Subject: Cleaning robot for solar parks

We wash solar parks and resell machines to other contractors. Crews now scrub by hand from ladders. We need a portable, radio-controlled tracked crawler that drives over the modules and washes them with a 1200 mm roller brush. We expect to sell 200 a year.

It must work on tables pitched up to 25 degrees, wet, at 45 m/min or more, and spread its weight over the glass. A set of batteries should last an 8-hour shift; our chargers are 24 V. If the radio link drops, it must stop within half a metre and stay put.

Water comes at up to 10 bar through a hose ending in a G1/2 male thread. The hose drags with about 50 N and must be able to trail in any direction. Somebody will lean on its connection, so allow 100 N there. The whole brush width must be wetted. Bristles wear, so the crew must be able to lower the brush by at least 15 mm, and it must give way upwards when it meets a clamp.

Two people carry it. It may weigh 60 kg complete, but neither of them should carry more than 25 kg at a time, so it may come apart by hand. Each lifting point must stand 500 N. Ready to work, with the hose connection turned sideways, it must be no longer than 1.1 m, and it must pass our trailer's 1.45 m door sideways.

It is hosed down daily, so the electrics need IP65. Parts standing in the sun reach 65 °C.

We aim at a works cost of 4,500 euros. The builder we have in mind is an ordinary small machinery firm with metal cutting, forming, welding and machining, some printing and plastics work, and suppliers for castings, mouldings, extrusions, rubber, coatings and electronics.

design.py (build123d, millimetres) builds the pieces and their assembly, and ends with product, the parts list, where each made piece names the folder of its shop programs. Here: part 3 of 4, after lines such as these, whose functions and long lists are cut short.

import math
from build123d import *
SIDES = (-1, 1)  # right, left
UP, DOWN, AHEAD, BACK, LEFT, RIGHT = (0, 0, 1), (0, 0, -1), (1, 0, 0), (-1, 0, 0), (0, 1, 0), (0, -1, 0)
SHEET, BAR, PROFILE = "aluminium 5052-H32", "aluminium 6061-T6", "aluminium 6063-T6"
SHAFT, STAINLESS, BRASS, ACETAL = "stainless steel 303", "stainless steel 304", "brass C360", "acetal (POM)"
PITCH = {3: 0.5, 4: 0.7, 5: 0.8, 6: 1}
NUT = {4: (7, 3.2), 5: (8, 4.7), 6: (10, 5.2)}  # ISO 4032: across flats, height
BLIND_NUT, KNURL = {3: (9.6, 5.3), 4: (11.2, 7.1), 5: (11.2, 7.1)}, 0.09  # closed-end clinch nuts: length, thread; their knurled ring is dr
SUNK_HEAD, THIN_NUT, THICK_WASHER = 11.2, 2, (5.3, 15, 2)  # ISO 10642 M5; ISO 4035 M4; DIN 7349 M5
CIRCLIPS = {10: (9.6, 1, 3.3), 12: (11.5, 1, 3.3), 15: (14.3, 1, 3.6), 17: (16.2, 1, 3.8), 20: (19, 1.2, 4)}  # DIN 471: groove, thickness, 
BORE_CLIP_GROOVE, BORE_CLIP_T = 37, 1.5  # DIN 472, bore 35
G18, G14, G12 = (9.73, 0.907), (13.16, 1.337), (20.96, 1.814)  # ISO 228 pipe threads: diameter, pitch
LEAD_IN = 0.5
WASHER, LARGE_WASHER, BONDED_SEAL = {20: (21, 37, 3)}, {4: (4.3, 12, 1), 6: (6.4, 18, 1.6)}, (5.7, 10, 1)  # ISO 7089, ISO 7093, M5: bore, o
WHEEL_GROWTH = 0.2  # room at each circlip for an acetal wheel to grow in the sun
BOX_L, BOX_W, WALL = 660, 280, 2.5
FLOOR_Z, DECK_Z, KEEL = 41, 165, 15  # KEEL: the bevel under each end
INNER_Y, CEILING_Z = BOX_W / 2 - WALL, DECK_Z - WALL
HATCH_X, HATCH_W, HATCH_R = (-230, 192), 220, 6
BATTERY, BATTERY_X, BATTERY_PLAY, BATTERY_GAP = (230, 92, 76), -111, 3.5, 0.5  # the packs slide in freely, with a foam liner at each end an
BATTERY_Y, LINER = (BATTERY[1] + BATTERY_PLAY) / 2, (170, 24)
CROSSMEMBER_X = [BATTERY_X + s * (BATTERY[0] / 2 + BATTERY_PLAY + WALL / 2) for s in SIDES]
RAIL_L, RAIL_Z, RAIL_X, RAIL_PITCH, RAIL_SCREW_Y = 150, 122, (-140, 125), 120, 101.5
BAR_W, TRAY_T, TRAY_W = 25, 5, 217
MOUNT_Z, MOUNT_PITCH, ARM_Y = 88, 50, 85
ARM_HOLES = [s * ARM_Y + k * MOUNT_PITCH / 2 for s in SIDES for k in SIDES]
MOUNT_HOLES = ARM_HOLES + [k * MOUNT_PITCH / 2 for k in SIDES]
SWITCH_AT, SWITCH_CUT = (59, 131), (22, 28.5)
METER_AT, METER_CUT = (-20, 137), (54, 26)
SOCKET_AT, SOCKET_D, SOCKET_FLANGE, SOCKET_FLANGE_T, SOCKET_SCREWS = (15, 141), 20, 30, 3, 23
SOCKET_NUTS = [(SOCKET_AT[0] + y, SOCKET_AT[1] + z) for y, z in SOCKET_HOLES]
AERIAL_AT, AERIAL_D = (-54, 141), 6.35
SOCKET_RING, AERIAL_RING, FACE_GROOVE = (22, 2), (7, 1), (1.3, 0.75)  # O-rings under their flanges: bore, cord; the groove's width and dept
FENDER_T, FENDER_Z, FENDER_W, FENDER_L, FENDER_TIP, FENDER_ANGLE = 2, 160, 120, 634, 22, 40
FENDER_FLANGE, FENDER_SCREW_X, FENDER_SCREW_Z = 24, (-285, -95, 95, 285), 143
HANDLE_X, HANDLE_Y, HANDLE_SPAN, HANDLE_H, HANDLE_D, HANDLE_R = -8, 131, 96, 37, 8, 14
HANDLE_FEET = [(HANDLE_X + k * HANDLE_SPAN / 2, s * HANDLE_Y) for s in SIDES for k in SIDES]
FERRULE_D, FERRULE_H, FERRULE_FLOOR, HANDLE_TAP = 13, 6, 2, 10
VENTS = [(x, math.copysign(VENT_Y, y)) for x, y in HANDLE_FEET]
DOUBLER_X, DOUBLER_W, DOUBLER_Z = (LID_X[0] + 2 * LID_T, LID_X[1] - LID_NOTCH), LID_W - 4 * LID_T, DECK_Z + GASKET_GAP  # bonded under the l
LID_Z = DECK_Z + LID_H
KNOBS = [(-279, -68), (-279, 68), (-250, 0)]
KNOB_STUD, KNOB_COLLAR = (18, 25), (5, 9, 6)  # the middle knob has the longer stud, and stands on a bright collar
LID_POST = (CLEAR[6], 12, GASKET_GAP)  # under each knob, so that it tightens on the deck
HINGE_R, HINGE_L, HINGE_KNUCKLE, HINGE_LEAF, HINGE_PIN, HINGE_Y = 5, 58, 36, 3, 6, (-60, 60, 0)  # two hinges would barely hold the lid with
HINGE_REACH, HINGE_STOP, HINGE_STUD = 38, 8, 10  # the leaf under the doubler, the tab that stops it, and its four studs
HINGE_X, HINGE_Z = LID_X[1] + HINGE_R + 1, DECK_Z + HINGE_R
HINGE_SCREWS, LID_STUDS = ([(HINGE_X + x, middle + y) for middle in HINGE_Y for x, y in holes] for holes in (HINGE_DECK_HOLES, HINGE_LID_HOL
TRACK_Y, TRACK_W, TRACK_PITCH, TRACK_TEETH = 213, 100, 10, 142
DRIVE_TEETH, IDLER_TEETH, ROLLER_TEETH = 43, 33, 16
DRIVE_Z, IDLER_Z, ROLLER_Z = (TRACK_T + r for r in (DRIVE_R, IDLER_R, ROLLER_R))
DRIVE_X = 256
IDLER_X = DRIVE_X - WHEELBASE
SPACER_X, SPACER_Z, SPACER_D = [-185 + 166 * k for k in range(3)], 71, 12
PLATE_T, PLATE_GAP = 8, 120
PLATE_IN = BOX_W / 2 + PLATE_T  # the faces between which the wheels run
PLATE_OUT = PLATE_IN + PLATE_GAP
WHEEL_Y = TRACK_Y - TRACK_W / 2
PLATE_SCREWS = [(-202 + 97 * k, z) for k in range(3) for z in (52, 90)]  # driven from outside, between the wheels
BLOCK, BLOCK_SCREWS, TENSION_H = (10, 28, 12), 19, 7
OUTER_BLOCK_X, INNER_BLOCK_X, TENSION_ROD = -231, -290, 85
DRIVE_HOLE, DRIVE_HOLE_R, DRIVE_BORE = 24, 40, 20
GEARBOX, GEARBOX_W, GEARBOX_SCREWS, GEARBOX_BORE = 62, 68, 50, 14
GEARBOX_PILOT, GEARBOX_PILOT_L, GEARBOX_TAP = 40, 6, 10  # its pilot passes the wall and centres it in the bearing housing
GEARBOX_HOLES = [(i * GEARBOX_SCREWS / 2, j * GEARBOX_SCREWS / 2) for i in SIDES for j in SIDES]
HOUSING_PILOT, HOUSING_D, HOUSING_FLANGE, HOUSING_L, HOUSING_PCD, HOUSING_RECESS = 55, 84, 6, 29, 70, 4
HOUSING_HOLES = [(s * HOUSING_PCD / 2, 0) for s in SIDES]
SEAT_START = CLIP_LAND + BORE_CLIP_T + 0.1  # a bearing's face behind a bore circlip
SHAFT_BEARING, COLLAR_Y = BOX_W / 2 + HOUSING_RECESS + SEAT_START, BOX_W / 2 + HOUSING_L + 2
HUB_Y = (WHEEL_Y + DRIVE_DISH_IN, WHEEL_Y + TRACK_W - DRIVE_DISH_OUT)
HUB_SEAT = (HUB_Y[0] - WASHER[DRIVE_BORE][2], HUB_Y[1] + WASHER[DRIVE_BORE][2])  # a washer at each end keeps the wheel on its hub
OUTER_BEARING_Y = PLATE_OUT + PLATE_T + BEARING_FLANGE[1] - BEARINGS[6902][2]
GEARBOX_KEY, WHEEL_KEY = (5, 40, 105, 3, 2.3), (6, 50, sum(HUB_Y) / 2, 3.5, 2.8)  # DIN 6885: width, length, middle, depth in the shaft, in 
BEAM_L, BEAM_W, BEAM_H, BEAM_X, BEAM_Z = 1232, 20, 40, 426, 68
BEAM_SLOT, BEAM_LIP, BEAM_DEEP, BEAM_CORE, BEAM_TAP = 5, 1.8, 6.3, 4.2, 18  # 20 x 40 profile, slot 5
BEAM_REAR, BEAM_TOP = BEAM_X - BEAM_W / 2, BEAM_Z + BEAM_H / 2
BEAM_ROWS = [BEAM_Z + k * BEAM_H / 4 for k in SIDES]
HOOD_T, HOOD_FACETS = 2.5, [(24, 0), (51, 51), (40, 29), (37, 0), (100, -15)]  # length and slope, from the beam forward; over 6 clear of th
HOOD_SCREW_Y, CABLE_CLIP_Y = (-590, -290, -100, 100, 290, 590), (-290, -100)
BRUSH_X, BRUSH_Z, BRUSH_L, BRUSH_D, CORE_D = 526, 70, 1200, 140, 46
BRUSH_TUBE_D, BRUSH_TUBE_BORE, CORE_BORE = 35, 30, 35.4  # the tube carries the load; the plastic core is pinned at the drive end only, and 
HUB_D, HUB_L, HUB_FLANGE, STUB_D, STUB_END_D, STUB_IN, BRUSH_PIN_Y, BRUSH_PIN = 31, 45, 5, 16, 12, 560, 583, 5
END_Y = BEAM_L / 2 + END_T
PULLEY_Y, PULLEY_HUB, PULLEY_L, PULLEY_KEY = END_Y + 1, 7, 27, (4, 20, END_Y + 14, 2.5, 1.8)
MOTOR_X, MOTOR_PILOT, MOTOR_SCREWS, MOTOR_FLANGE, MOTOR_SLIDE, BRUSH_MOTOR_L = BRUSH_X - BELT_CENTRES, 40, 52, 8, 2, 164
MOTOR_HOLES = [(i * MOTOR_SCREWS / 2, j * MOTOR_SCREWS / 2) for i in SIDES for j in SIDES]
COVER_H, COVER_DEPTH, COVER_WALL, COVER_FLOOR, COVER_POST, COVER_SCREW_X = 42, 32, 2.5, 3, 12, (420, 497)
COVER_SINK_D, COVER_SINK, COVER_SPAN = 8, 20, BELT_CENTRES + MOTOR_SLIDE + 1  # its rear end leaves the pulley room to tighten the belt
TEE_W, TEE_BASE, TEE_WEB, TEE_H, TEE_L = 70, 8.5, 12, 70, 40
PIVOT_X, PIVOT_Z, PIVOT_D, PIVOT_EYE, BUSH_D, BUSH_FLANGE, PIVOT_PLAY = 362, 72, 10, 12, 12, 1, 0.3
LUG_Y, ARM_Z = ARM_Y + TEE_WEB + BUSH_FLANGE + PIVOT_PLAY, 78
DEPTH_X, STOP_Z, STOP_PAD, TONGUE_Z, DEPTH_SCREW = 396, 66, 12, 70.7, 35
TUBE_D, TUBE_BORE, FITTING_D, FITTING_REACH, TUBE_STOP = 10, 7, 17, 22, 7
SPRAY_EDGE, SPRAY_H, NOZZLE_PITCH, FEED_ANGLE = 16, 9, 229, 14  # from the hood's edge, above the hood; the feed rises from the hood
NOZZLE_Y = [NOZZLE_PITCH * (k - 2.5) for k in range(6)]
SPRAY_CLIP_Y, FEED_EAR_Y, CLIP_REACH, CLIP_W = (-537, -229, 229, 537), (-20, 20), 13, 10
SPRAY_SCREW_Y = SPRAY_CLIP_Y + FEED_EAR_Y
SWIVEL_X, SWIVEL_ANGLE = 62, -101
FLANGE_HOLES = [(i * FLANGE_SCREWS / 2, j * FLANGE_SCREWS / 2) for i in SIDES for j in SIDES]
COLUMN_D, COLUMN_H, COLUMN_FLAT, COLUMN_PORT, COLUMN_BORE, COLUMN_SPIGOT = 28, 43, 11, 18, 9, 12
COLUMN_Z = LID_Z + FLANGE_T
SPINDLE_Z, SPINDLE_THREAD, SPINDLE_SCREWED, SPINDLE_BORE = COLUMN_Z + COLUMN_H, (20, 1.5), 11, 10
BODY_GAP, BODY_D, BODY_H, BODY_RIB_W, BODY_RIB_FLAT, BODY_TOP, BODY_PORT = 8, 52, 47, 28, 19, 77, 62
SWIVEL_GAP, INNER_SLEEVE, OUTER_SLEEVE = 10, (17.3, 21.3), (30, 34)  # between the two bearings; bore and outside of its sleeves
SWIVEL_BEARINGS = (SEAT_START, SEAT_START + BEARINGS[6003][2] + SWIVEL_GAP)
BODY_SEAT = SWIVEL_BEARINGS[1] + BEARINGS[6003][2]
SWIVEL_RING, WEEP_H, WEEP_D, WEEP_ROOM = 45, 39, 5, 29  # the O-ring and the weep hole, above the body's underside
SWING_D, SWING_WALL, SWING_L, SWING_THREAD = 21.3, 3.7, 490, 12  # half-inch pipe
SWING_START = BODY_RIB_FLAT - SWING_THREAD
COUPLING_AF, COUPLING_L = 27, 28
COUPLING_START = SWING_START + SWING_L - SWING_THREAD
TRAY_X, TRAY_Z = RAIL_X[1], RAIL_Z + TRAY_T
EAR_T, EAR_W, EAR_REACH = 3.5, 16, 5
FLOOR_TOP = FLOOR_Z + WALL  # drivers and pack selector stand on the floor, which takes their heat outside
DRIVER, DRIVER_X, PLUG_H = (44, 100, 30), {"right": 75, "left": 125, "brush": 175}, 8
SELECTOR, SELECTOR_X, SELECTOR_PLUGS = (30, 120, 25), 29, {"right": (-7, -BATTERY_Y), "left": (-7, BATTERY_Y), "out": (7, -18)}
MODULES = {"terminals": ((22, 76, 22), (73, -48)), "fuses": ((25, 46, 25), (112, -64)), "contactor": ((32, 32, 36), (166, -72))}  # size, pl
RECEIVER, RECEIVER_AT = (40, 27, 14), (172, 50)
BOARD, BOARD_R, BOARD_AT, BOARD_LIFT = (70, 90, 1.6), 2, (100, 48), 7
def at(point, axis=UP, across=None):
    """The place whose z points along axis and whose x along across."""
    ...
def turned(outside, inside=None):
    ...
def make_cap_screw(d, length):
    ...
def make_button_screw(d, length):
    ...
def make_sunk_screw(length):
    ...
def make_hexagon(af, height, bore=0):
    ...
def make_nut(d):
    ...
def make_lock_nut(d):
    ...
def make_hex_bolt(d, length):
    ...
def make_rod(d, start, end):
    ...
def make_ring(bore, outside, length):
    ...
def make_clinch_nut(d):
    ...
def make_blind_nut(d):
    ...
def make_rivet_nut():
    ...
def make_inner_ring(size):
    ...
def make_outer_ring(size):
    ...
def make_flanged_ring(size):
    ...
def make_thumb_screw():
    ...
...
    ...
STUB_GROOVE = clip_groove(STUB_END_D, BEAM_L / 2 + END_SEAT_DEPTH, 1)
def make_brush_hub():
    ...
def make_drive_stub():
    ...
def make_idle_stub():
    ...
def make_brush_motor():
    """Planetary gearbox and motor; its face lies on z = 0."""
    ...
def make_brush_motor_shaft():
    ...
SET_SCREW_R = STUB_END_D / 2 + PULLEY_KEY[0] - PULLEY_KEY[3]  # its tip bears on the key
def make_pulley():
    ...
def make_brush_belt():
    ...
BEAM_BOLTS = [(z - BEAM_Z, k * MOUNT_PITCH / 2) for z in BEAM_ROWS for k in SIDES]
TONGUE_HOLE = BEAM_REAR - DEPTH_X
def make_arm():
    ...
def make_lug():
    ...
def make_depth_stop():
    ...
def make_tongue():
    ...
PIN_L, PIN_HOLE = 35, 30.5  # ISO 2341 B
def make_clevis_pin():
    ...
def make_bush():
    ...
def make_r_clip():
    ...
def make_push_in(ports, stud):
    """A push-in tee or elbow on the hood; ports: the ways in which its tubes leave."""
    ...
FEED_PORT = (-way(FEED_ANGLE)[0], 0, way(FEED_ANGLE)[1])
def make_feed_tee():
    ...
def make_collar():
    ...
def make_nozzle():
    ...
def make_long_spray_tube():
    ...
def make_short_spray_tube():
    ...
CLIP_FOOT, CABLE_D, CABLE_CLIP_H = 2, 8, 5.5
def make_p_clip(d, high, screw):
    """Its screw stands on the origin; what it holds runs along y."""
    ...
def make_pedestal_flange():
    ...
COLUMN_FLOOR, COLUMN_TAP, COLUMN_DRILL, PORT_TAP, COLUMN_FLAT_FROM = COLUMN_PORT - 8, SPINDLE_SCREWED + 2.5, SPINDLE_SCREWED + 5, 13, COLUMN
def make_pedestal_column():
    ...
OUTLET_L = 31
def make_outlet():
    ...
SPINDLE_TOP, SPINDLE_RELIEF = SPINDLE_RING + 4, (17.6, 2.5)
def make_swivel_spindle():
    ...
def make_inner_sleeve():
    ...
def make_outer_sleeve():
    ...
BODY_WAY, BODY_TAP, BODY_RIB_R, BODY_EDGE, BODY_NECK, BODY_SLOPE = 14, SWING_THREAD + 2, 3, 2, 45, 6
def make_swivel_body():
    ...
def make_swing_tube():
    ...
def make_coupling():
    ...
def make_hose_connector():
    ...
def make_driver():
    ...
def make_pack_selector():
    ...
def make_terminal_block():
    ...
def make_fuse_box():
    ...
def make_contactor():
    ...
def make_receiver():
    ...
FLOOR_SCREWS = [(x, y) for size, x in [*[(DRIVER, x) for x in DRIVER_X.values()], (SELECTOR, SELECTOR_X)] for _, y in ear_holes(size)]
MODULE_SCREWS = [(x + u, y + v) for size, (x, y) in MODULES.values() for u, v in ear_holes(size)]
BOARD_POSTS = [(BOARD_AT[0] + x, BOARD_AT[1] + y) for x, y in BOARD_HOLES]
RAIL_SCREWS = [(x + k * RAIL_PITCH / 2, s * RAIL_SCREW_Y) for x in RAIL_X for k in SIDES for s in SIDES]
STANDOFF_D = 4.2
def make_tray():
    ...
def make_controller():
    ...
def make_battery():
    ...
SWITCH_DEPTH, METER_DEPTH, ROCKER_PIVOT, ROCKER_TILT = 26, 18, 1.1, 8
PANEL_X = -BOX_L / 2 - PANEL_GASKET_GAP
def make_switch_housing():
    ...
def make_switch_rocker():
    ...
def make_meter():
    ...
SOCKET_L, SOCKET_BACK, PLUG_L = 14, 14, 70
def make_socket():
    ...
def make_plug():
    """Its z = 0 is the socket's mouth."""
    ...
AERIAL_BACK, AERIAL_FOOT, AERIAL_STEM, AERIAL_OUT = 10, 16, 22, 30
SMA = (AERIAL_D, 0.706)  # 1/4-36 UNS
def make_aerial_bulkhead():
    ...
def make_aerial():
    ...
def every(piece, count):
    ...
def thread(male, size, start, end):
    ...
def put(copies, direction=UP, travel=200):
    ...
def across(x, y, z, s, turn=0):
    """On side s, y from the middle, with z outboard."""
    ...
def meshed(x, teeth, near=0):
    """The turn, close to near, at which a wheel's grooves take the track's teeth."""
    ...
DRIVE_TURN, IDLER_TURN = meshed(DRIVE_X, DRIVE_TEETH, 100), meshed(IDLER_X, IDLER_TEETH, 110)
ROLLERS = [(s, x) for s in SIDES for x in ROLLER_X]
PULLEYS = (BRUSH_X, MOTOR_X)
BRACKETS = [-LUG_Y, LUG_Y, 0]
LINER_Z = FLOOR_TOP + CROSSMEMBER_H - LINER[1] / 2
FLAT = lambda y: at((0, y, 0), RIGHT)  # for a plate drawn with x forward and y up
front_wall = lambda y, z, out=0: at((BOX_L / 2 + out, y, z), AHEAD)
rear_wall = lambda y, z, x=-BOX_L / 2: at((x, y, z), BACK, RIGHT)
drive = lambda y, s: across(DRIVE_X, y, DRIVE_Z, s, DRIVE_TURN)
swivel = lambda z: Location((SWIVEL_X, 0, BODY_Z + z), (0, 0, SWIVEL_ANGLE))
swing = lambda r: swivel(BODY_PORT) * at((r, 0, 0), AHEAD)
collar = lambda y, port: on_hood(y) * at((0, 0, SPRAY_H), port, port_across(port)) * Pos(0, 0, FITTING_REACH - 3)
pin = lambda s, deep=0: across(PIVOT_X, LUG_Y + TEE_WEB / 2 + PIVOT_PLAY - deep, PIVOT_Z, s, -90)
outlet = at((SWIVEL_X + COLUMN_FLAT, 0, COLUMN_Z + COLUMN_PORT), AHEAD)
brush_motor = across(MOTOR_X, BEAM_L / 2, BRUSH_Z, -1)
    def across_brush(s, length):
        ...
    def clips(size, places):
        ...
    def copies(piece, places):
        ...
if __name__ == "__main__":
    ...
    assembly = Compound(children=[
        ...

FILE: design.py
        *copies(make_crossmember(), [at((x - WALL / 2, 0, FLOOR_TOP), AHEAD) for x in CROSSMEMBER_X]),  # Crossmember
        *copies(make_rail(), [at((x, s * INNER_Y, RAIL_Z - WALL), UP, (s, 0, 0)) for x in RAIL_X for s in SIDES]),  # Rail
        *copies(make_clinch_nut(4), [at((x, y, RAIL_Z - WALL), DOWN) for x, y in RAIL_SCREWS]),  # Rail nut
        *copies(make_blind_nut(4), [at((x, s * INNER_Y, FENDER_SCREW_Z), (0, -s, 0)) for s in SIDES for x in FENDER_SCREW_X]),  # Fender nut
        *copies(make_blind_nut(5), [at((x, s * INNER_Y, z), (0, -s, 0)) for s in SIDES for x, z in PLATE_SCREWS]),  # Wall nut
        *copies(make_blind_nut(4), [at((x, y, FLOOR_Z), DOWN) for x, y in FLOOR_SCREWS]),  # Floor nut
        *copies(make_blind_nut(4), [at((x, y, CEILING_Z), DOWN) for x, y in HINGE_SCREWS]),  # Hinge nut
        *copies(make_blind_nut(3), [at((BOX_L / 2 - WALL, y, z), BACK) for y, z in SOCKET_NUTS]),  # Socket nut
        *copies(make_blind_nut(5), [at((x, y, CEILING_Z), DOWN) for x, y in KNOBS]),  # Knob nut
        *copies(make_rivet_nut(), [rear_wall(y, MOUNT_Z) for y in ARM_HOLES]),  # Rivet nut
        *copies(make_fender(), [at((0, s * BOX_W / 2, FENDER_Z), UP, (s, 0, 0)) for s in SIDES]),  # Fender
        *copies(make_button_screw(4, 8), [across(x, BOX_W / 2 + FENDER_T, FENDER_SCREW_Z, s) for s in SIDES for x in FENDER_SCREW_X]),  # Fender screw
        *copies(make_lift_sign(), [Pos(HANDLE_X, s * (BOX_W + FENDER_W) / 2, FENDER_Z) for s in SIDES]),  # Lift sign
        *copies(make_handle(), [Pos(HANDLE_X, s * HANDLE_Y, DECK_Z + FERRULE_FLOOR) for s in SIDES]),  # Handle
        *copies(make_ferrule(), [Pos(x, y, DECK_Z) for x, y in HANDLE_FEET]),  # Ferrule
        *copies(make_backing_strip(), [Pos(HANDLE_X, s * HANDLE_Y, CEILING_Z - WALL) for s in SIDES]),  # Backing strip
        *copies(make_cap_screw(5, 16), [at((x, y, CEILING_Z - WALL), DOWN) for x, y in HANDLE_FEET]),  # Handle screw
        *copies(make_vent(), [Pos(x, y, FLOOR_Z) for x, y in VENTS]),  # Vent
        Pos(sum(HATCH_X) / 2, 0, DECK_Z) * make_gasket(),  # Gasket-1
        rear_wall(*SWITCH_AT) * make_switch_gasket(),  # Switch gasket-1
        rear_wall(*SWITCH_AT, PANEL_X) * make_switch_housing(),  # Main switch-1
        rear_wall(*SWITCH_AT, PANEL_X) * Location((0, 0, ROCKER_PIVOT), (-ROCKER_TILT, 0, 0)) * make_switch_rocker(),  # Switch rocker-1
        rear_wall(*METER_AT) * make_meter_gasket(),  # Meter gasket-1
        rear_wall(*METER_AT, PANEL_X) * make_meter(),  # Battery meter-1
        front_wall(*SOCKET_AT) * make_socket(),  # Brush socket-1
        front_wall(*SOCKET_AT, FACE_GROOVE[1] * SOCKET_RING[1] / 2) * make_o_ring(*SOCKET_RING),  # Socket O-ring-1
        *copies(make_button_screw(3, 8), [front_wall(y, z, SOCKET_FLANGE_T) for y, z in SOCKET_NUTS]),  # Socket screw
        front_wall(*SOCKET_AT, SOCKET_L) * make_plug(),  # Brush plug-1
        front_wall(*AERIAL_AT) * make_aerial(),  # Aerial-1
        front_wall(*AERIAL_AT) * make_aerial_bulkhead(),  # Aerial bulkhead-1
        front_wall(*AERIAL_AT, FACE_GROOVE[1] * AERIAL_RING[1] / 2) * make_o_ring(*AERIAL_RING),  # Aerial O-ring-1
        front_wall(*AERIAL_AT, -WALL - 2) * make_hexagon(8, 2, AERIAL_D),  # Aerial nut-1

        FLAT(-BOX_W / 2) * make_inner_plate(),  # Inner plate-1
        FLAT(PLATE_IN) * make_left_inner_plate(),  # Left inner plate-1
        FLAT(-PLATE_OUT) * make_outer_plate(),  # Outer plate-1
        FLAT(PLATE_OUT + PLATE_T) * make_left_outer_plate(),  # Left outer plate-1
        *copies(make_track_belt(), [FLAT(s * TRACK_Y) for s in SIDES]),  # Track belt
        *copies(make_track_tread(), [FLAT(s * TRACK_Y) for s in SIDES]),  # Track tread
        *copies(make_bearing_housing(), [across(DRIVE_X, BOX_W / 2, DRIVE_Z, s) for s in SIDES]),  # Bearing housing
        *copies(make_cap_screw(5, 12), [across(DRIVE_X + x, PLATE_IN + HOUSING_FLANGE, DRIVE_Z + z, s) for s in SIDES for x, z in HOUSING_HOLES]),  # Housing screw
        *copies(make_o_ring(HOUSING_RING, 2), [drive(BOX_W / 2 + 0.75, s) for s in SIDES]),  # Housing O-ring
        *copies(make_bore_clip(), [drive(SHAFT_BEARING - BORE_CLIP_T, s) for s in SIDES]),  # Housing circlip
        *copies(make_lip_seal(), [drive(BOX_W / 2 + SEAL_SEAT, s) for s in SIDES]),  # Shaft seal
        *copies(make_inner_ring(6202), [drive(SHAFT_BEARING, s) for s in SIDES]),  # Drive bearing inner
        *copies(make_outer_ring(6202), [drive(SHAFT_BEARING, s) for s in SIDES]),  # Drive bearing outer
        *copies(make_inner_ring(6902), [drive(OUTER_BEARING_Y, s) for s in SIDES]),  # Plate bearing inner
        *copies(make_flanged_ring(6902), [drive(OUTER_BEARING_Y, s) for s in SIDES]),  # Plate bearing outer
        *copies(make_drive_shaft(), [drive(0, s) for s in SIDES]),  # Drive shaft
        *copies(make_shaft_clip(15), [drive(SHAFT_BEARING - CIRCLIPS[15][1], s) for s in SIDES]),  # Shaft circlip
        *copies(make_key(GEARBOX_BORE, GEARBOX_KEY), [drive(0, s) for s in SIDES]),  # Gearbox key
        *copies(make_key(DRIVE_BORE, WHEEL_KEY), [drive(0, s) for s in SIDES]),  # Wheel key
        *copies(make_drive_wheel(), [drive(WHEEL_Y, s) for s in SIDES]),  # Drive wheel
        *copies(make_wheel_hub(), [drive(HUB_Y[0], s) for s in SIDES]),  # Wheel hub
        *copies(make_ring(*WASHER[DRIVE_BORE]), [drive(y, s) for s in SIDES for y in (HUB_SEAT[0], HUB_Y[1])]),  # Hub washer
        *copies(make_shaft_clip(20), [drive(HUB_SEAT[1] + WHEEL_GROWTH, s) for s in SIDES]),  # Wheel circlip
        *copies(make_ring(*LARGE_WASHER[6]), [drive(SHAFT_END, s) for s in SIDES]),  # Shaft washer
        *copies(make_button_screw(6, 12), [drive(SHAFT_END + LARGE_WASHER[6][2], s) for s in SIDES]),  # Shaft screw
        *copies(make_idler(), [across(IDLER_X, WHEEL_Y, IDLER_Z, s, IDLER_TURN) for s in SIDES]),  # Idler
        *copies(make_idler_axle(), [across(IDLER_X, 0, IDLER_Z, s) for s in SIDES]),  # Idler axle
        *copies(make_inner_ring(6202), [across(IDLER_X, y, IDLER_Z, s) for s in SIDES for y in IDLER_BEARING_Y]),  # Idler bearing inner
        *copies(make_outer_ring(6202), [across(IDLER_X, y, IDLER_Z, s) for s in SIDES for y in IDLER_BEARING_Y]),  # Idler bearing outer
        *copies(make_shaft_clip(15), [across(IDLER_X, y, IDLER_Z, s) for s in SIDES for y in clips(6202, IDLER_BEARING_Y)]),  # Idler circlip
        *copies(make_tension_block(), [across(x, y, IDLER_Z, s) for s in SIDES for x, y in ((INNER_BLOCK_X, PLATE_IN), (OUTER_BLOCK_X, PLATE_OUT + PLATE_T))]),  # Tension block
        *copies(make_button_screw(4, 18), [across(x, y + BLOCK[2], z, s) for s in SIDES for block, y in ((INNER_BLOCK_X, PLATE_IN), (OUTER_BLOCK_X, PLATE_OUT + PLATE_T)) for x, z in block_holes(block)]),  # Block screw
        *copies(make_cap_screw(6, 50), [at((INNER_BLOCK_X - BLOCK[0] / 2, s * TENSION_Y[0], IDLER_Z), BACK) for s in SIDES]),  # Tension screw
        *copies(make_rod(6, -TENSION_ROD, 0), [at((IDLER_X - 9 + TENSION_ROD, s * TENSION_Y[1], IDLER_Z), AHEAD) for s in SIDES]),  # Tension rod
        *copies(make_nut(6), [at((OUTER_BLOCK_X + k * BLOCK[0] / 2, s * TENSION_Y[1], IDLER_Z), (k, 0, 0)) for s in SIDES for k in SIDES]),  # Tension nut
        *copies(make_road_roller(), [across(x, WHEEL_Y, ROLLER_Z, s, meshed(x, ROLLER_TEETH)) for s, x in ROLLERS]),  # Road roller
        *copies(make_roller_axle(), [across(x, 0, ROLLER_Z, s) for s, x in ROLLERS]),  # Roller axle
        *copies(make_inner_ring(6000), [across(x, y, ROLLER_Z, s) for s, x in ROLLERS for y in ROLLER_BEARING_Y]),  # Roller bearing inner
        *copies(make_outer_ring(6000), [across(x, y, ROLLER_Z, s) for s, x in ROLLERS for y in ROLLER_BEARING_Y]),  # Roller bearing outer
        *copies(make_shaft_clip(10), [across(x, y, ROLLER_Z, s) for s, x in ROLLERS for y in clips(6000, ROLLER_BEARING_Y)]),  # Roller circlip
        *copies(make_spacer(), [across(x, 0, SPACER_Z, s) for s in SIDES for x in SPACER_X]),  # Spacer
        *copies(make_button_screw(5, 20), [across(x, PLATE_OUT + PLATE_T, z, s) for s in SIDES for x, z in ROLLER_HOLES + SPACER_HOLES]),  # Plate screw
        *copies(make_button_screw(5, 20), [at((x, s * BOX_W / 2, ROLLER_Z), (0, -s, 0)) for s, x in ROLLERS]),  # Axle screw
        *copies(make_sunk_screw(20), [at((x, s * BOX_W / 2, z), (0, -s, 0)) for s in SIDES for x, z in SPACER_HOLES]),  # Spacer screw
        *copies(make_cap_screw(5, 16), [across(x, PLATE_IN, z, s) for s in SIDES for x, z in PLATE_SCREWS]),  # Wall screw
        *copies(make_gearbox(), [across(DRIVE_X, INNER_Y, DRIVE_Z, s) for s in SIDES]),  # Gearbox
        *copies(make_gearbox_output(), [drive(INNER_Y, s) for s in SIDES]),  # Gearbox output
        *copies(make_traction_motor(), [across(DRIVE_X, INNER_Y, DRIVE_Z, s) for s in SIDES]),  # Traction motor
        *copies(make_brake(), [across(DRIVE_X, INNER_Y, DRIVE_Z, s) for s in SIDES]),  # Brake
        *copies(make_cap_screw(5, 25), [across(DRIVE_X + x, PLATE_IN + HOUSING_FLANGE, DRIVE_Z + z, s) for s in SIDES for x, z in GEARBOX_HOLES]),  # Gearbox screw

        Pos(BATTERY_X, 0, FLOOR_TOP) * make_battery_pad(),  # Battery pad-1
        *copies(make_battery_liner(), [*[at((x - s * WALL / 2, 0, LINER_Z), (-s, 0, 0)) for s, x in zip(SIDES, CROSSMEMBER_X)], at((BATTERY_X, -BATTERY_PLAY / 2, RAIL_Z - LINER[1]), LEFT)]),  # Battery liner
        *copies(make_battery(), [Pos(BATTERY_X, s * BATTERY_Y, RAIL_Z) for s in SIDES]),  # Battery
        *copies(make_battery_bar(), [at((x, 0, RAIL_Z), UP, LEFT) for x, _ in RAIL_SCREWS[:4:2]]),  # Battery bar
        *copies(make_thumb_screw(), [Pos(x, y, TRAY_Z) for x, y in RAIL_SCREWS[:4]]),  # Bar screw
        Pos(0, 0, RAIL_Z) * make_tray(),  # Tray-1
        *copies(make_cap_screw(4, 10), [Pos(x, y, TRAY_Z) for x, y in RAIL_SCREWS[4:]]),  # Rail screw
        *copies(make_driver(), [Pos(DRIVER_X[side], 0, FLOOR_TOP) for side in ("right", "left")]),  # Motor driver
        Pos(DRIVER_X["brush"], 0, FLOOR_TOP) * make_driver(),  # Brush driver-1
        Pos(SELECTOR_X, 0, FLOOR_TOP) * make_pack_selector(),  # Pack selector-1
        *copies(make_button_screw(4, 10), [Pos(x, y, FLOOR_TOP + EAR_T) for x, y in FLOOR_SCREWS]),  # Driver screw
        Pos(*MODULES["terminals"][1], TRAY_Z) * make_terminal_block(),  # Terminal block-1
        Pos(*MODULES["fuses"][1], TRAY_Z) * make_fuse_box(),  # Fuse box-1
        Pos(*MODULES["contactor"][1], TRAY_Z) * make_contactor(),  # Contactor-1
        *copies(make_button_screw(4, 8), [Pos(x, y, TRAY_Z + EAR_T) for x, y in MODULE_SCREWS]),  # Module screw
        Pos(*RECEIVER_AT, TRAY_Z) * make_receiver(),  # Receiver-1
        *copies(make_ring(3, STANDOFF_D, TRAY_T + BOARD_LIFT), [Pos(x, y, RAIL_Z) for x, y in BOARD_POSTS]),  # Standoff

        Pos(*BOARD_AT, TRAY_Z + BOARD_LIFT) * make_controller(),  # Controller-1
        *copies(make_button_screw(3, 6), [Pos(x, y, TRAY_Z + BOARD_LIFT + BOARD[2]) for x, y in BOARD_POSTS]),  # Board screw

        at((BOX_L / 2 - WALL, 0, MOUNT_Z), BACK) * make_nut_bar(),  # Nut bar-1
        *copies(make_arm(), [at((BOX_L / 2, s * ARM_Y, ARM_Z), RIGHT) for s in SIDES]),  # Arm
        at((BOX_L / 2, 0, ARM_Z), RIGHT) * make_depth_stop(),  # Depth stop-1
        *copies(make_cap_screw(6, 20), [front_wall(y, MOUNT_Z, TEE_BASE) for y in MOUNT_HOLES]),  # Mount screw
        *copies(make_clevis_pin(), [pin(s) for s in SIDES]),  # Pivot pin
        *copies(make_ring(10.5, 20, 2), [pin(s, 2 * TEE_WEB + BUSH_FLANGE + 2 * PIVOT_PLAY + 2) for s in SIDES]),  # Pivot washer
        *copies(make_r_clip(), [pin(s, PIN_HOLE) for s in SIDES]),  # R-clip
        *copies(make_lug(), [at((BEAM_REAR, s * LUG_Y, BEAM_Z), LEFT, BACK) for s in SIDES]),  # Lug
        *copies(make_bush(), [at((PIVOT_X, s * (LUG_Y - TEE_WEB / 2), PIVOT_Z), (0, -s, 0)) for s in SIDES]),  # Pivot bush
        at((BEAM_REAR, 0, BEAM_Z), LEFT, BACK) * make_tongue(),  # Tongue-1
        Pos(DEPTH_X, 0, STOP_Z + DEPTH_SCREW) * make_hex_bolt(6, DEPTH_SCREW),  # Depth screw-1
        Pos(DEPTH_X, 0, BEAM_TOP) * make_nut(6),  # Lock nut-1
        *copies(make_cap_screw(5, 14), [at((BEAM_REAR - TEE_BASE, y + v, BEAM_Z + u), BACK) for y in BRACKETS for u, v in BEAM_BOLTS]),  # Bracket screw
        *copies(make_slot_nut(), [at((BEAM_REAR + BEAM_LIP, y + v, BEAM_Z + u), BACK) for y in BRACKETS for u, v in BEAM_BOLTS]),  # Bracket slot nut

        at((BEAM_X, 0, BEAM_Z), RIGHT) * make_beam(),  # Beam-1
        FLAT(-BEAM_L / 2) * make_drive_end_plate(),  # Drive end plate-1
        FLAT(END_Y) * make_idle_end_plate(),  # Idle end plate-1
        *copies(make_sunk_screw(25), [across(BEAM_X, END_Y, z, s) for s in SIDES for z in BEAM_ROWS]),  # End screw
        *copies(make_inner_ring(6001), [across(BRUSH_X, BEAM_L / 2, BRUSH_Z, s) for s in SIDES]),  # Brush bearing inner
        *copies(make_outer_ring(6001), [across(BRUSH_X, BEAM_L / 2, BRUSH_Z, s) for s in SIDES]),  # Brush bearing outer
        *copies(make_ring(*KEEPER_WASHER), [at((x, -BEAM_L / 2, z), LEFT) for x, z in KEEPERS]),  # Keeper washer
        *copies(make_button_screw(4, 8), [at((x, KEEPER_WASHER[2] - BEAM_L / 2, z), LEFT) for x, z in KEEPERS]),  # Keeper screw
        *copies(make_shaft_clip(STUB_END_D), [across(BRUSH_X, STUB_GROOVE[1], BRUSH_Z, s) for s in SIDES]),  # Stub circlip
        across(BRUSH_X, 0, BRUSH_Z, -1) * make_brush_tube(),  # Brush tube-1
        across(BRUSH_X, 0, BRUSH_Z, -1) * make_brush_core(),  # Brush core-1
        across(BRUSH_X, 0, BRUSH_Z, -1) * make_bristles(),  # Bristles-1
        *copies(make_brush_hub(), [across(BRUSH_X, 0, BRUSH_Z, s) for s in SIDES]),  # Brush hub
        across(BRUSH_X, 0, BRUSH_Z, -1) * make_drive_stub(),  # Drive stub-1
        across(BRUSH_X, 0, BRUSH_Z, 1) * make_idle_stub(),  # Idle stub-1
        across_brush(-1, CORE_D - 1),  # Brush pin-1
        across_brush(1, BRUSH_TUBE_D),  # Idle pin-1
        brush_motor * make_brush_motor(),  # Brush motor-1
        across(MOTOR_X, 0, BRUSH_Z, -1) * make_brush_motor_shaft(),  # Brush motor shaft-1
        *copies(make_cap_screw(5, 18), [across(MOTOR_X + x, END_Y, BRUSH_Z + z, -1) for x, z in MOTOR_HOLES]),  # Motor screw
        *copies(make_key(STUB_END_D, PULLEY_KEY), [across(x, 0, BRUSH_Z, -1) for x in PULLEYS]),  # Pulley key
        *copies(make_pulley(), [across(x, PULLEY_Y, BRUSH_Z, -1) for x in PULLEYS]),  # Pulley
        *copies(make_rod(4, -5, 0), [at((x + SET_SCREW_R + 5, -PULLEY_Y - PULLEY_HUB + 2.5, BRUSH_Z), AHEAD) for x in PULLEYS]),  # Pulley screw
        across(sum(PULLEYS) / 2, PULLEY_Y + (PULLEY_HUB + PULLEY_L) / 2, BRUSH_Z, -1) * make_brush_belt(),  # Brush belt-1
        across(COVER_X, END_Y, BRUSH_Z, -1) * make_belt_cover(),  # Belt cover-1
        *copies(make_cap_screw(4, 20), [across(x, END_Y + COVER_DEPTH - COVER_SINK, BRUSH_Z, -1) for x in COVER_SCREW_X]),  # Cover screw
        make_hood(),  # Hood-1
        *copies(make_slot_nut(), [at((BEAM_X, y, BEAM_TOP - BEAM_LIP), UP, LEFT) for y in HOOD_SCREW_Y]),  # Hood slot nut
        *copies(make_ring(*THICK_WASHER), [Pos(BEAM_X, y, BEAM_TOP + HOOD_T) for y in HOOD_SCREW_Y if y not in CABLE_CLIP_Y]),  # Hood washer
        *copies(make_button_screw(5, 10), [Pos(BEAM_X, y, BEAM_TOP + HOOD_T + THICK_WASHER[2]) for y in HOOD_SCREW_Y if y not in CABLE_CLIP_Y]),  # Hood screw
        *copies(make_p_clip(CABLE_D, CABLE_CLIP_H, 5), [at((BEAM_X, y, BEAM_TOP + HOOD_T), UP, BACK) for y in CABLE_CLIP_Y]),  # Cable clip
        *copies(make_button_screw(5, 10), [Pos(BEAM_X, y, BEAM_TOP + HOOD_T + CLIP_FOOT) for y in CABLE_CLIP_Y]),  # Cable clip screw

        on_hood(0) * make_feed_tee(),  # Feed tee-1
        *copies(make_push_in([RIGHT, LEFT], True), [on_hood(y) for y in NOZZLE_Y[1:5]]),  # Nozzle tee
        *copies(make_push_in([LEFT], True), [on_hood(NOZZLE_Y[0]), on_hood(NOZZLE_Y[5]) * Rot(0, 0, 180)]),  # Nozzle elbow
        *copies(make_collar(), [collar(0, port) for port in (RIGHT, LEFT, FEED_PORT)]),  # Feed collar
        *copies(make_collar(), [collar(y, port) for y in NOZZLE_Y[1:5] for port in (RIGHT, LEFT)]),  # Tee collar
        *copies(make_collar(), [collar(NOZZLE_Y[0], LEFT), collar(NOZZLE_Y[5], RIGHT)]),  # Elbow collar
        *copies(make_short_spray_tube(), [on_hood(s * NOZZLE_PITCH / 4, 0, SPRAY_H) * Rot(90, 0, 0) for s in SIDES]),  # Short spray tube
        *copies(make_long_spray_tube(), [on_hood(k * NOZZLE_PITCH, 0, SPRAY_H) * Rot(90, 0, 0) for k in (-2, -1, 1, 2)]),  # Long spray tube
        *copies(make_nozzle(), [on_hood(y, 0, -HOOD_T) * Rot(180, 0, 0) for y in NOZZLE_Y]),  # Nozzle
        *copies(make_p_clip(TUBE_D, SPRAY_H, 4), [on_hood(y, -CLIP_REACH) for y in SPRAY_CLIP_Y]),  # Tube clip
        *copies(make_button_screw(4, 12), [on_hood(y, -CLIP_REACH, CLIP_FOOT) for y in SPRAY_SCREW_Y]),  # Tube clip screw
        *copies(make_lock_nut(4), [on_hood(y, -CLIP_REACH, -HOOD_T) * Rot(180, 0, 0) for y in SPRAY_SCREW_Y]),  # Tube clip nut

        Pos(0, 0, LID_Z) * make_lid(),  # Lid-1
        Pos(0, 0, DOUBLER_Z) * make_lid_doubler(),  # Lid doubler-1
        Pos(0, 0, DOUBLER_Z) * make_lid_stiffener(),  # Lid stiffener-1
        *copies(make_hinge_base(), [Pos(HINGE_X, y, HINGE_Z) for y in HINGE_Y]),  # Hinge base
        *copies(make_hinge_leaf(), [Pos(HINGE_X, y, HINGE_Z) for y in HINGE_Y]),  # Hinge leaf
        *copies(make_button_screw(4, 10), [Pos(x, y, DECK_Z + HINGE_LEAF) for x, y in HINGE_SCREWS]),  # Hinge screw
        *copies(turned([(4, 0), (4, HINGE_STUD - LEAD_IN), (3.1, HINGE_STUD)]), [at((x, y, LID_Z), DOWN) for x, y in LID_STUDS]),  # Lid stud
        *copies(make_hexagon(NUT[4][0], THIN_NUT, 4), [at((x, y, DOUBLER_Z - HINGE_LEAF), DOWN) for x, y in LID_STUDS]),  # Lid nut
        *copies(make_ring(*LID_POST), [Pos(x, y, DECK_Z) for x, y in KNOBS]),  # Lid post
        *copies(make_star_knob(KNOB_STUD[0]), [Pos(x, y, LID_Z) for x, y in KNOBS[:2]]),  # Lid knob
        Pos(*KNOBS[2], LID_Z) * make_ring(*KNOB_COLLAR),  # Knob collar-1
        Pos(*KNOBS[2], LID_Z + KNOB_COLLAR[2]) * make_star_knob(KNOB_STUD[1]),  # Middle knob-1
        Pos(SWIVEL_X, 0, LID_Z) * make_pedestal_flange(),  # Pedestal flange-1
        Pos(SWIVEL_X, 0, COLUMN_Z) * make_pedestal_column(),  # Pedestal column-1
        *copies(make_ring(*BONDED_SEAL), [Pos(SWIVEL_X + x, y, COLUMN_Z) for x, y in FLANGE_HOLES]),  # Pedestal seal
        *copies(make_button_screw(5, 20), [Pos(SWIVEL_X + x, y, COLUMN_Z + BONDED_SEAL[2]) for x, y in FLANGE_HOLES]),  # Pedestal screw
        *copies(make_lock_nut(5), [at((SWIVEL_X + x, y, DOUBLER_Z - WALL), DOWN) for x, y in FLANGE_HOLES]),  # Pedestal nut
        outlet * make_outlet(),  # Outlet-1
        outlet * Pos(0, 0, OUTLET_L) * make_collar(),  # Outlet collar-1
        Pos(SWIVEL_X, 0, SPINDLE_Z) * make_swivel_spindle(),  # Swivel spindle-1
        *copies(make_inner_ring(6003), [swivel(z) for z in SWIVEL_BEARINGS]),  # Swivel bearing inner
        *copies(make_outer_ring(6003), [swivel(z) for z in SWIVEL_BEARINGS]),  # Swivel bearing outer
        swivel(SWIVEL_BEARINGS[1] - SWIVEL_GAP) * make_inner_sleeve(),  # Inner sleeve-1
        swivel(SWIVEL_BEARINGS[1] - SWIVEL_GAP) * make_outer_sleeve(),  # Outer sleeve-1
        swivel(BODY_SEAT) * make_shaft_clip(17),  # Spindle circlip-1
        swivel(SEAT_START - BORE_CLIP_T) * make_bore_clip(),  # Swivel circlip-1
        swivel(SWIVEL_RING) * make_o_ring(13.5, 2),  # Swivel O-ring-1
        swivel(0) * make_swivel_body(),  # Swivel body-1
        swing(SWING_START) * make_swing_tube(),  # Swing tube-1
        swing(COUPLING_START) * make_coupling(),  # Coupling-1
        swing(COUPLING_START + COUPLING_L) * make_hose_connector(),  # Hose connector-1
    ])

    def made(folder, material, finish, *threads, **more):
        return {"folder": folder, "material": material, "finish": finish, **({"threads": list(threads)} if threads else {}), **more}

    def bought(name, material, finish, grams, *threads, **more):
        return {"bought": name, "material": material, "finish": finish, "grams": grams, **({"threads": list(threads)} if threads else {}), **more}

    def standard(size, *names, finish="stainless steel"):
        return {name: {"bought": size, "finish": finish} for name in names}

    def axial(male, size, start, end):
        return thread(male, size, (0, 0, start), (0, 0, end))

    def tapped(d, places, start, end):
        return [thread(False, (d, PITCH[d]), (x, y, start), (x, y, end)) for x, y in places]

    PAINT, DARK, WHITE, STEEL = "#2b313b paint", "#1d1f23 paint", "#f1efe4 plastic", "stainless steel"
    M5, M6 = (5, PITCH[5]), (6, PITCH[6])
    TRACK = "rubber track: polyurethane timing belt T10-1420, 100 wide, steel cords, 6 x 4 guide rib, 6.5 mm chevron tread of soft wet-grip rubber (40 Shore A, friction 0.8 on wet glass)"
    TRACTION = "right-angle planetary gear motor, brushless, 24 V, 200 W, 3000 rpm, 25:1, hollow shaft 14, pilot 40, with Hall sensors and 1.3 N m spring brake"
    BRUSH_DRIVE = "planetary gear motor 60 mm, brushless, 24 V, 150 W, 3000 rpm, 10:1, with Hall sensors, IP65"
    ROLLER_BRUSH = "roller brush 140 x 1200, staggered 0.2 mm nylon tufts in a polypropylene core for a 35 mm tube"
    FLANGED_BEARING = "flanged ball bearing F6902, 15 x 28 x 7, sealed, stainless"
    SWITCH, HINGE = "lit rocker switch 34.5 x 28, cut-out 28.5 x 22, 2-pole, 16 A, 24 V lamp, IP65", "offset torque hinge 58 mm, leaves 3 thick, 6 N m, stop at 110 degrees for 20 N m, stainless"
    SOCKET = "circular panel socket 20 mm, square flange with O-ring groove, 3 power and 5 signal contacts, 15 A, IP67, with sprung cover"
    FEED, TEE, ELBOW, OUTLET = (f"push-in {kind}, 10 mm tube, 10 bar" for kind in ("union tee with mounting foot", "male branch tee G1/8", "male elbow G1/8", "fitting G1/4, brass"))
    blue_collar = lambda unit: bought(unit, "pom", "#3548d0 plastic", 0.6)
    circlip = lambda name, grams: bought(f"{name}, stainless", "stainless spring steel 301", STEEL, grams, flexible=True)
    key = lambda size, grams: bought(f"parallel key DIN6885 A {size[0]} x {size[0]} x {size[1]}, stainless", "stainless steel 316", STEEL, grams)
    blind_nut = lambda d, grams: bought(f"closed-end self-clinching nut M{d}, stainless", "stainless steel 303", STEEL, grams, axial(False, (d, PITCH[d]), -0.9, BLIND_NUT[d][1] - 0.9))
    slot_nut = bought("T-slot nut for profile, slot 5, M5, stainless", "stainless steel 304", STEEL, 2.2, axial(False, M5, 0.8, -3.7))
    knob = lambda stud, grams: bought(f"star knob 25, M5x{stud} stud, DIN 6336", "pa6, glass-filled", "black plastic", grams, axial(True, M5, 0, -stud))
    spring_pin = lambda length, grams: bought(f"spring pin ISO8752 {BRUSH_PIN} x {length}, stainless", "stainless spring steel 301", STEEL, grams)

    pieces = {
        "Tub": made("tub", SHEET, PAINT), "Side wall": made("side_wall", SHEET, PAINT), "Deck": made("deck", SHEET, PAINT), "Deck rib": made("deck_rib", SHEET, PAINT), "Line eye": made("line_eye", SHEET, PAINT),
        "Crossmember": made("crossmember", SHEET, PAINT), "Rail": made("rail", SHEET, PAINT), "Fender": made("fender", SHEET, PAINT), "Lid": made("lid", SHEET, PAINT),
        "Lid doubler": made("lid_doubler", SHEET, "aluminium"), "Lid stiffener": made("lid_stiffener", SHEET, "aluminium"),
        "Inner sleeve": made("inner_sleeve", STAINLESS, STEEL), "Outer sleeve": made("outer_sleeve", STAINLESS, STEEL),
        "Handle": made("handle", STAINLESS, STEEL), "Ferrule": made("ferrule", SHAFT, STEEL), "Backing strip": made("backing_strip", SHEET, "aluminium"),
        "Gasket": made("gasket", "foam", "black foam"), "Battery pad": made("battery_pad", "foam", "black foam"), "Battery liner": made("battery_liner", "foam", "black foam"),
        "Switch gasket": made("switch_gasket", "foam", "black foam"), "Meter gasket": made("meter_gasket", "foam", "black foam"),
        "Battery bar": made("battery_bar", SHEET, "aluminium"), "Tray": made("tray", SHEET, "aluminium"), "Nut bar": made("nut_bar", BAR, PAINT),
        "Controller": made("controller", "FR4", "green plastic"),
        "Inner plate": made("inner_plate", BAR, DARK), "Left inner plate": made("left_inner_plate", BAR, DARK), "Outer plate": made("outer_plate", BAR, "aluminium"),
        "Left outer plate": made("left_outer_plate", BAR, "aluminium"), "Bearing housing": made("bearing_housing", BAR, "aluminium"),
        "Drive wheel": made("drive_wheel", ACETAL, WHITE), "Idler": made("idler", ACETAL, WHITE), "Road roller": made("road_roller", ACETAL, WHITE), "Wheel hub": made("wheel_hub", BAR, "aluminium"),
        "Drive shaft": made("drive_shaft", SHAFT, STEEL), "Idler axle": made("idler_axle", SHAFT, STEEL), "Roller axle": made("roller_axle", SHAFT, STEEL),
        "Spacer": made("spacer", BAR, "aluminium"), "Tension block": made("tension_block", BAR, DARK),
        "Arm": made("arm", BAR, DARK), "Lug": made("lug", BAR, DARK), "Depth stop": made("depth_stop", BAR, DARK),
        "Tongue": made("tongue", BAR, DARK, thread(False, M6, (TONGUE_HOLE, TEE_L / 2, 0), (TONGUE_HOLE, TONGUE_Z - BEAM_Z, 0))),
        "Beam": made("beam", PROFILE, DARK), "Hood": made("hood", SHEET, PAINT),
        "Drive end plate": made("drive_end_plate", BAR, DARK), "Idle end plate": made("idle_end_plate", BAR, DARK), "Belt cover": made("belt_cover", ACETAL, "#2a2c2e plastic"),
        "Brush tube": made("brush_tube", PROFILE, "aluminium"), "Brush hub": made("brush_hub", ACETAL, WHITE), "Drive stub": made("drive_stub", SHAFT, STEEL), "Idle stub": made("idle_stub", SHAFT, STEEL),
        "Short spray tube": made("short_spray_tube", "TPU", "black plastic"), "Long spray tube": made("long_spray_tube", "TPU", "black plastic"),
        "Pedestal flange": made("pedestal_flange", STAINLESS, PAINT), "Pedestal column": made("pedestal_column", STAINLESS, DARK, axial(False, SPINDLE_THREAD, COLUMN_H, COLUMN_H - COLUMN_TAP)),
        "Swivel spindle": made("swivel_spindle", SHAFT, STEEL, axial(True, SPINDLE_THREAD, -SPINDLE_RELIEF[1], -SPINDLE_SCREWED)),
        "Swivel body": made("swivel_body", BRASS, "brass", thread(False, G12, (BODY_RIB_FLAT, 0, BODY_PORT), (BODY_RIB_FLAT - BODY_TAP, 0, BODY_PORT)),
                            thread(False, M5, (BODY_D / 2, 0, WEEP_H), (WEEP_ROOM / 2, 0, WEEP_H))),
        "Swing tube": made("swing_tube", STAINLESS, STEEL, axial(True, G12, 0, SWING_THREAD), axial(True, G12, SWING_L, SWING_L - SWING_THREAD)),

        "Coupling": bought("pipe socket G1/2, hexagon 27, brass", "brass", "brass", 66, axial(False, G12, 0, COUPLING_L)),
        "Track belt": bought(TRACK, "TPU", WHITE, 680, flexible=True), "Track tread": bought(TRACK, "rubber NR", "#77796c rubber", 950, flexible=True),
        "Gearbox": bought(TRACTION, "aluminium and steel", "aluminium", 1250, *tapped(5, GEARBOX_HOLES, 0, -GEARBOX_TAP)), "Gearbox output": bought(TRACTION, "steel", "steel", 170),
        "Traction motor": bought(TRACTION, "steel and copper", DARK, 1200), "Brake": bought(TRACTION, "steel", "zinc steel", 380),
        "Brush motor": bought(BRUSH_DRIVE, "steel and aluminium", "#27282c paint", 1950, *tapped(5, MOTOR_HOLES, 0, -MOTOR_FLANGE)), "Brush motor shaft": bought(BRUSH_DRIVE, "steel", "steel", 55),
        "Brush core": bought(ROLLER_BRUSH, "PP", WHITE, 745), "Bristles": bought(ROLLER_BRUSH, "nylon bristle", "#17171a plastic", 1100),
        "Brush belt": bought("timing belt AT5, 16 wide, endless, 390 long, 78 teeth, high-capacity polyurethane with steel cords, 650 N on ten teeth", "TPU", "grey plastic", 22, flexible=True),
        "Pulley": bought("timing pulley AT5, 20 teeth, 16 mm belt, bore 12, keyway", "aluminium 6061", "aluminium", 38, thread(False, (4, PITCH[4]), (SET_SCREW_R + 0.3, 0, PULLEY_HUB - 2.5), (12.5, 0, PULLEY_HUB - 2.5))),
        "Battery": bought("lithium-ion battery pack 24 V 26 Ah, 7S5P, with protection board, thermistor, 40 A fuse, XT60 plug, charge socket and carry strap", "cells in ABS", "#2456a8 plastic", 3900),
        "Motor driver": bought("brushless motor driver 24 V, 15 A, 30 A peak, Hall inputs, PWM control", "aluminium", "#303236 paint", 190),
        "Brush driver": bought("brushless motor driver 24 V, 8 A, 15 A peak for 2 s then folds back to 8 A, cuts out at a stall, Hall inputs, PWM control", "aluminium", "#303236 paint", 190),
        "Pack selector": bought("automatic changeover switch for two 24 V batteries, 60 A, break before make", "aluminium", "#303236 paint", 150),
        "Terminal block": bought("power terminal block 60 A, four bars, fourteen ways", "PA6 and brass", "grey plastic", 70),
        "Fuse box": bought("blade fuse box, three ways, with 40 A, 15 A and 3 A fuses", "PA6", "#b3271e plastic", 45),
        "Contactor": bought("sealed DC contactor 80 A, coil 24 V 2 W", "PBT", "black plastic", 70),
        "Receiver": bought("radio receiver 2.4 GHz, 6 channels, 115200 baud serial output and a fail-safe switch output, 5 V", "ABS", "black plastic", 15),
        "Main switch": bought(SWITCH, "pa66", "black plastic", 11), "Switch rocker": bought(SWITCH, "pc", "#d8322a plastic", 4),
        "Battery meter": bought("battery gauge 8 to 63 V, snap-in, cut-out 54 x 26, IP65", "ABS", "#55575c plastic", 22),
        "Brush socket": bought(SOCKET, "zinc alloy", "nickel", 35, axial(True, (SOCKET_D, 1), 5, SOCKET_L)),
        "Brush plug": bought("circular cable plug 20 mm, keyed, 3 power and 5 signal pins, 15 A, IP67, with cable clamp", "zinc alloy", "nickel", 60, axial(False, (SOCKET_D, 1), -9, 0)),
        "Aerial": bought("outdoor rod aerial 2.4 GHz with a sealed, swivelling SMA plug, IP67", "TPE and brass", "black plastic", 11, axial(False, SMA, AERIAL_FOOT, AERIAL_STEM + 1.5)),
        "Aerial bulkhead": bought("sealed SMA bulkhead with O-ring groove, IP67", "brass", "nickel", 12, axial(True, SMA, 0, -AERIAL_BACK), axial(True, SMA, AERIAL_FOOT, AERIAL_STEM)),
        "Aerial nut": bought("SMA panel nut 1/4-36", "brass", "brass", 0.5, axial(False, SMA, 0, 2)),
        "Hinge base": bought(HINGE, "stainless steel 17-4 PH", DARK, 40), "Hinge leaf": bought(HINGE, "stainless steel 17-4 PH", DARK, 42),
        "Lid knob": knob(KNOB_STUD[0], 8.8), "Middle knob": knob(KNOB_STUD[1], 9.7),
        "Knob collar": bought("round spacer M5 x 6, threaded, outside 9, stainless", "stainless steel 303", STEEL, 2.1, axial(False, M5, 0, KNOB_COLLAR[2])),
        "Lid post": bought("aluminium round spacer M6 x 6.5, plain, outside 12", "aluminium", "aluminium", 1.4),
        "Lift sign": bought("self-adhesive sign 100 x 50 x 1, yellow polycarbonate, printed: take the brush head off before every lift", "pc", "#f2c200 plastic", 6),
        "Hood washer": bought("thick washer DIN 7349 M5, 5.3 x 15 x 2, stainless", "stainless steel 304", STEEL, 2.4),
        "Bar screw": bought("knurled thumb screw M4 x 10, with collar, head 16 x 9.5", "stainless steel 303", STEEL, 8.5, axial(True, (4, PITCH[4]), 0, -10)),
        "Vent": bought("snap-in membrane vent for an 8 mm hole, with sealing lip, IP67", "pa66", "black plastic", 0.7),
        "Pedestal seal": bought("bonded seal M5, 5.7 x 10 x 1, stainless with a nitrile lip", "stainless steel 304", STEEL, 0.4),
        "Keeper washer": bought("large washer ISO7093 M4, stainless", "stainless steel 304", STEEL, 0.8), "Shaft washer": bought("large washer ISO7093 M6, stainless", "stainless steel 304", STEEL, 2.8),
        "Plate bearing inner": bought(FLANGED_BEARING, "stainless steel 420", STEEL, 6), "Plate bearing outer": bought(FLANGED_BEARING, "stainless steel 420", STEEL, 12),
        "Fender nut": blind_nut(4, 1.5), "Hinge nut": blind_nut(4, 1.5), "Floor nut": blind_nut(4, 1.5), "Knob nut": blind_nut(5, 1.9), "Wall nut": blind_nut(5, 1.9), "Socket nut": blind_nut(3, 0.9),
        "Tension screw": bought("socket cap screw M6 x 50, fully threaded, self-locking with a nylon patch (DIN 267-28), stainless", "stainless steel 304", STEEL, 12, axial(True, M6, 0, -50)),
        "Rivet nut": bought("closed-end blind rivet nut M6, aluminium", "aluminium", "#55575c paint", 2.5, axial(False, M6, -5, -16), set=True),
        "Shaft seal": bought("rotary shaft seal 17 x 30 x 7, type A, nbr", "rubber", "black rubber", 7),
        "Housing circlip": circlip("bore circlip DIN 472 35 x 1.5", 3.5), "Swivel circlip": circlip("bore circlip DIN 472 35 x 1.5", 3.5),
        "Shaft circlip": circlip("shaft circlip DIN 471 15 x 1", 0.7), "Idler circlip": circlip("shaft circlip DIN 471 15 x 1", 0.7), "Wheel circlip": circlip("shaft circlip DIN 471 20 x 1.2", 1.3),
        "Roller circlip": circlip("shaft circlip DIN 471 10 x 1", 0.3), "Spindle circlip": circlip("shaft circlip DIN 471 17 x 1", 0.8), "Stub circlip": circlip("shaft circlip DIN 471 12 x 1", 0.5),
        "Gearbox key": key(GEARBOX_KEY, 7.7), "Wheel key": key(WHEEL_KEY, 13.8), "Pulley key": key(PULLEY_KEY, 2.4),
        "Brush pin": spring_pin(CORE_D - 1, 4.3), "Idle pin": spring_pin(BRUSH_TUBE_D, 3.3),
        "Pivot pin": bought("clevis pin ISO2341 B 10 x 35, 3.2 mm cross hole, stainless", "stainless steel 303", STEEL, 29),
        "R-clip": bought("R-clip 2.5 mm, for 9 to 13 mm pin, DIN11024, stainless A2", "stainless spring steel 301", STEEL, 4.1, flexible=True),
        "Pivot bush": bought("flanged plain bush 10 x 12 x 10, flange 18, plastic", "filled pa6 with solid lubricant", "dark grey plastic", 0.7),
        "Bracket slot nut": slot_nut, "Hood slot nut": slot_nut,
        "Feed tee": bought(FEED, "pbt", "#23272e plastic", 20), "Feed collar": blue_collar(FEED),
        "Nozzle tee": bought(TEE, "pbt", "#23272e plastic", 22, axial(True, G18, 0, -9)), "Tee collar": blue_collar(TEE),
        "Nozzle elbow": bought(ELBOW, "pbt", "#23272e plastic", 16, axial(True, G18, 0, -9)), "Elbow collar": blue_collar(ELBOW),
        "Outlet": bought(OUTLET, "brass", "brass", 38, axial(True, G14, 0, -7)), "Outlet collar": blue_collar(OUTLET),
        "Nozzle": bought("flat fan nozzle G1/8 female, 110 degrees, size 08, 2.6 L/min at 2 bar", "brass", "brass", 12, axial(False, G18, 0, 9)),
        "Tube clip": bought("nylon P-clip 10 mm, 10 wide, M4, white", "pa6", "white plastic", 1, flexible=True),
        "Cable clip": bought("nylon P-clip 8 mm, 10 wide, M5, black", "pa6", "black plastic", 0.9, flexible=True),
        "Hose connector": bought("hose connector G1/2 male for 13 mm hose, with bend guard, 10 bar", "PP", "#2fc24a plastic", 25, axial(True, G12, 0, -11)),

        **standard("BEARING 6202", "Drive bearing inner", "Drive bearing outer", "Idler bearing inner", "Idler bearing outer"),
        **standard("BEARING 6000", "Roller bearing inner", "Roller bearing outer"),
        **standard("BEARING 6001", "Brush bearing inner", "Brush bearing outer"), **standard("BEARING 6003", "Swivel bearing inner", "Swivel bearing outer"),
        **standard("ORING 50x2", "Housing O-ring", finish="black rubber"), **standard("ORING 13.5x2", "Swivel O-ring", finish="black rubber"),
        **standard("ORING 22x2", "Socket O-ring", finish="black rubber"), **standard("ORING 7x1", "Aerial O-ring", finish="black rubber"),
        **standard("CLINCH M4", "Rail nut"), **standard("STANDOFF M3x12", "Standoff"), **standard("STUD M4x10", "Lid stud", finish=PAINT),
        **standard("ISO4762 M4x10", "Rail screw"), **standard("ISO4762 M4x20", "Cover screw", finish="blackened steel"), **standard("ISO4762 M5x16", "Wall screw", "Handle screw"),
        **standard("ISO4762 M5x12", "Housing screw"), **standard("ISO4762 M5x14", "Bracket screw"), **standard("ISO4762 M5x18", "Motor screw", finish="blackened steel"),
        **standard("ISO10642 M5x20", "Spacer screw"), **standard("ISO4762 M5x25", "Gearbox screw"), **standard("ISO4762 M6x20", "Mount screw"),
        **standard("ISO7380 M3x6", "Board screw"), **standard("ISO7380 M3x8", "Socket screw"),
        **standard("ISO7380 M4x8", "Module screw", "Fender screw", "Keeper screw"), **standard("ISO7380 M4x10", "Driver screw", "Hinge screw"),
        **standard("ISO7380 M4x12", "Tube clip screw"), **standard("ISO7380 M4x18", "Block screw", finish="blackened steel"),
        **standard("ISO7380 M5x10", "Hood screw", "Cable clip screw"), **standard("ISO7380 M5x20", "Plate screw", "Axle screw", "Pedestal screw"), **standard("ISO7380 M6x12", "Shaft screw"),
        **standard("ISO10642 M5x25", "End screw"), **standard("ISO4017 M6x35", "Depth screw"), **standard("ISO4026 M4x5", "Pulley screw"), **standard("ROD M6x85", "Tension rod"),
        **standard("ISO4035 M4", "Lid nut"), **standard("ISO10511 M4", "Tube clip nut"), **standard("ISO7040 M5", "Pedestal nut"), **standard("ISO4032 M6", "Tension nut", "Lock nut"),
        **standard("ISO7089 M10", "Pivot washer"), **standard("ISO7089 M20", "Hub washer"),
    }

    def hinge(name, on, point, axis=LEFT, **more):
        return {"name": name, "type": "hinge", "on": on, "moves": name, "at": list(point), "axis": list(axis), **more}

    def screw(name, on, point, pitch, turns, **more):
        return {"name": name, "type": "screw", "on": on, "moves": name, "at": list(point), "axis": list(UP), "pitch": pitch, "range": [360 * t for t in turns], **more}

    def pairs(first, second, join):
        return [[a, b, join] for a, b in zip(first, second * len(first) if len(second) == 1 else second)]

    def bearing(name, k):
        return [f"{name} bearing inner-{k}", f"{name} bearing outer-{k}"]

    def wheel_group(name, kind, wheel, axle, k, out, back):
        """A wheel on its two bearings and its axle."""
        return {"group": name, "steps": [put(wheel), put(bearing(kind, 2 * k - 1), back, 40), put(axle, out, 160), put(bearing(kind, 2 * k), out, 60),
                                         put(f"{kind} circlip-{2 * k - 1}", back, 40), put(f"{kind} circlip-{2 * k}", out, 50)]}

    INNER_PLATES, OUTER_PLATES = ["Inner plate-1", "Left inner plate-1"], ["Outer plate-1", "Left outer plate-1"]
    spray_line = ["Feed tee-1", *every("Feed collar", 3), *every("Nozzle tee", 4), *every("Tee collar", 8), *every("Nozzle elbow", 2), *every("Elbow collar", 2), *every("Short spray tube", 2), *every("Long spray tube", 4)]
    bodies = {
        "chassis": ["Tub-1"],
        "brush height": ["Beam-1", "Drive end plate-1", "Idle end plate-1", *every("End screw", 4), *every("Brush bearing outer", 2), "Brush motor-1", *every("Motor screw", 4), "Brush belt-1", "Belt cover-1",
                         *every("Cover screw", 2), "Hood-1", *every("Hood slot nut", 6), *every("Hood washer", 4), *every("Hood screw", 4), *every("Keeper washer", 2), *every("Keeper screw", 2),
                         *every("Cable clip", 2), *every("Cable clip screw", 2), *every("Lug", 2), *every("Pivot bush", 2),
                         "Tongue-1", *every("Bracket screw", 12), *every("Bracket slot nut", 12), *spray_line, *every("Nozzle", 6), *every("Tube clip", 4), *every("Tube clip screw", 6), *every("Tube clip nut", 6)],
        "brush": ["Brush tube-1", "Brush core-1", "Bristles-1", *every("Brush hub", 2), "Drive stub-1", "Idle stub-1", "Brush pin-1", "Idle pin-1", *every("Brush bearing inner", 2), *every("Stub circlip", 2), "Pulley key-1", "Pulley-1", "Pulley screw-1"],
        "brush motor": ["Brush motor shaft-1", "Pulley key-2", "Pulley-2", "Pulley screw-2"],
        "depth screw": ["Depth screw-1"], "lock nut": ["Lock nut-1"], "main switch": ["Switch rocker-1"],
        "lid": ["Lid-1", "Lid doubler-1", "Lid stiffener-1", *every("Hinge leaf", 3), *every("Lid stud", 12), *every("Lid nut", 12), "Pedestal flange-1", "Pedestal column-1", *every("Pedestal screw", 4), *every("Pedestal nut", 4),
                *every("Pedestal seal", 4), *every("Lid post", 3), "Outlet-1", "Outlet collar-1", "Swivel spindle-1", *every("Swivel bearing inner", 2), "Inner sleeve-1", "Spindle circlip-1", "Swivel O-ring-1"],
        "swivel": ["Swivel body-1", *every("Swivel bearing outer", 2), "Outer sleeve-1", "Swivel circlip-1", "Swing tube-1", "Coupling-1", "Hose connector-1"],
        "knob 1": ["Lid knob-1"], "knob 2": ["Lid knob-2"], "knob 3": ["Middle knob-1", "Knob collar-1"],
    }
    LOCK_NUT_TURNS = round((STOP_Z + DEPTH_SCREW - BEAM_TOP - NUT[6][1]) / PITCH[6], 1)  # up to the screw's head
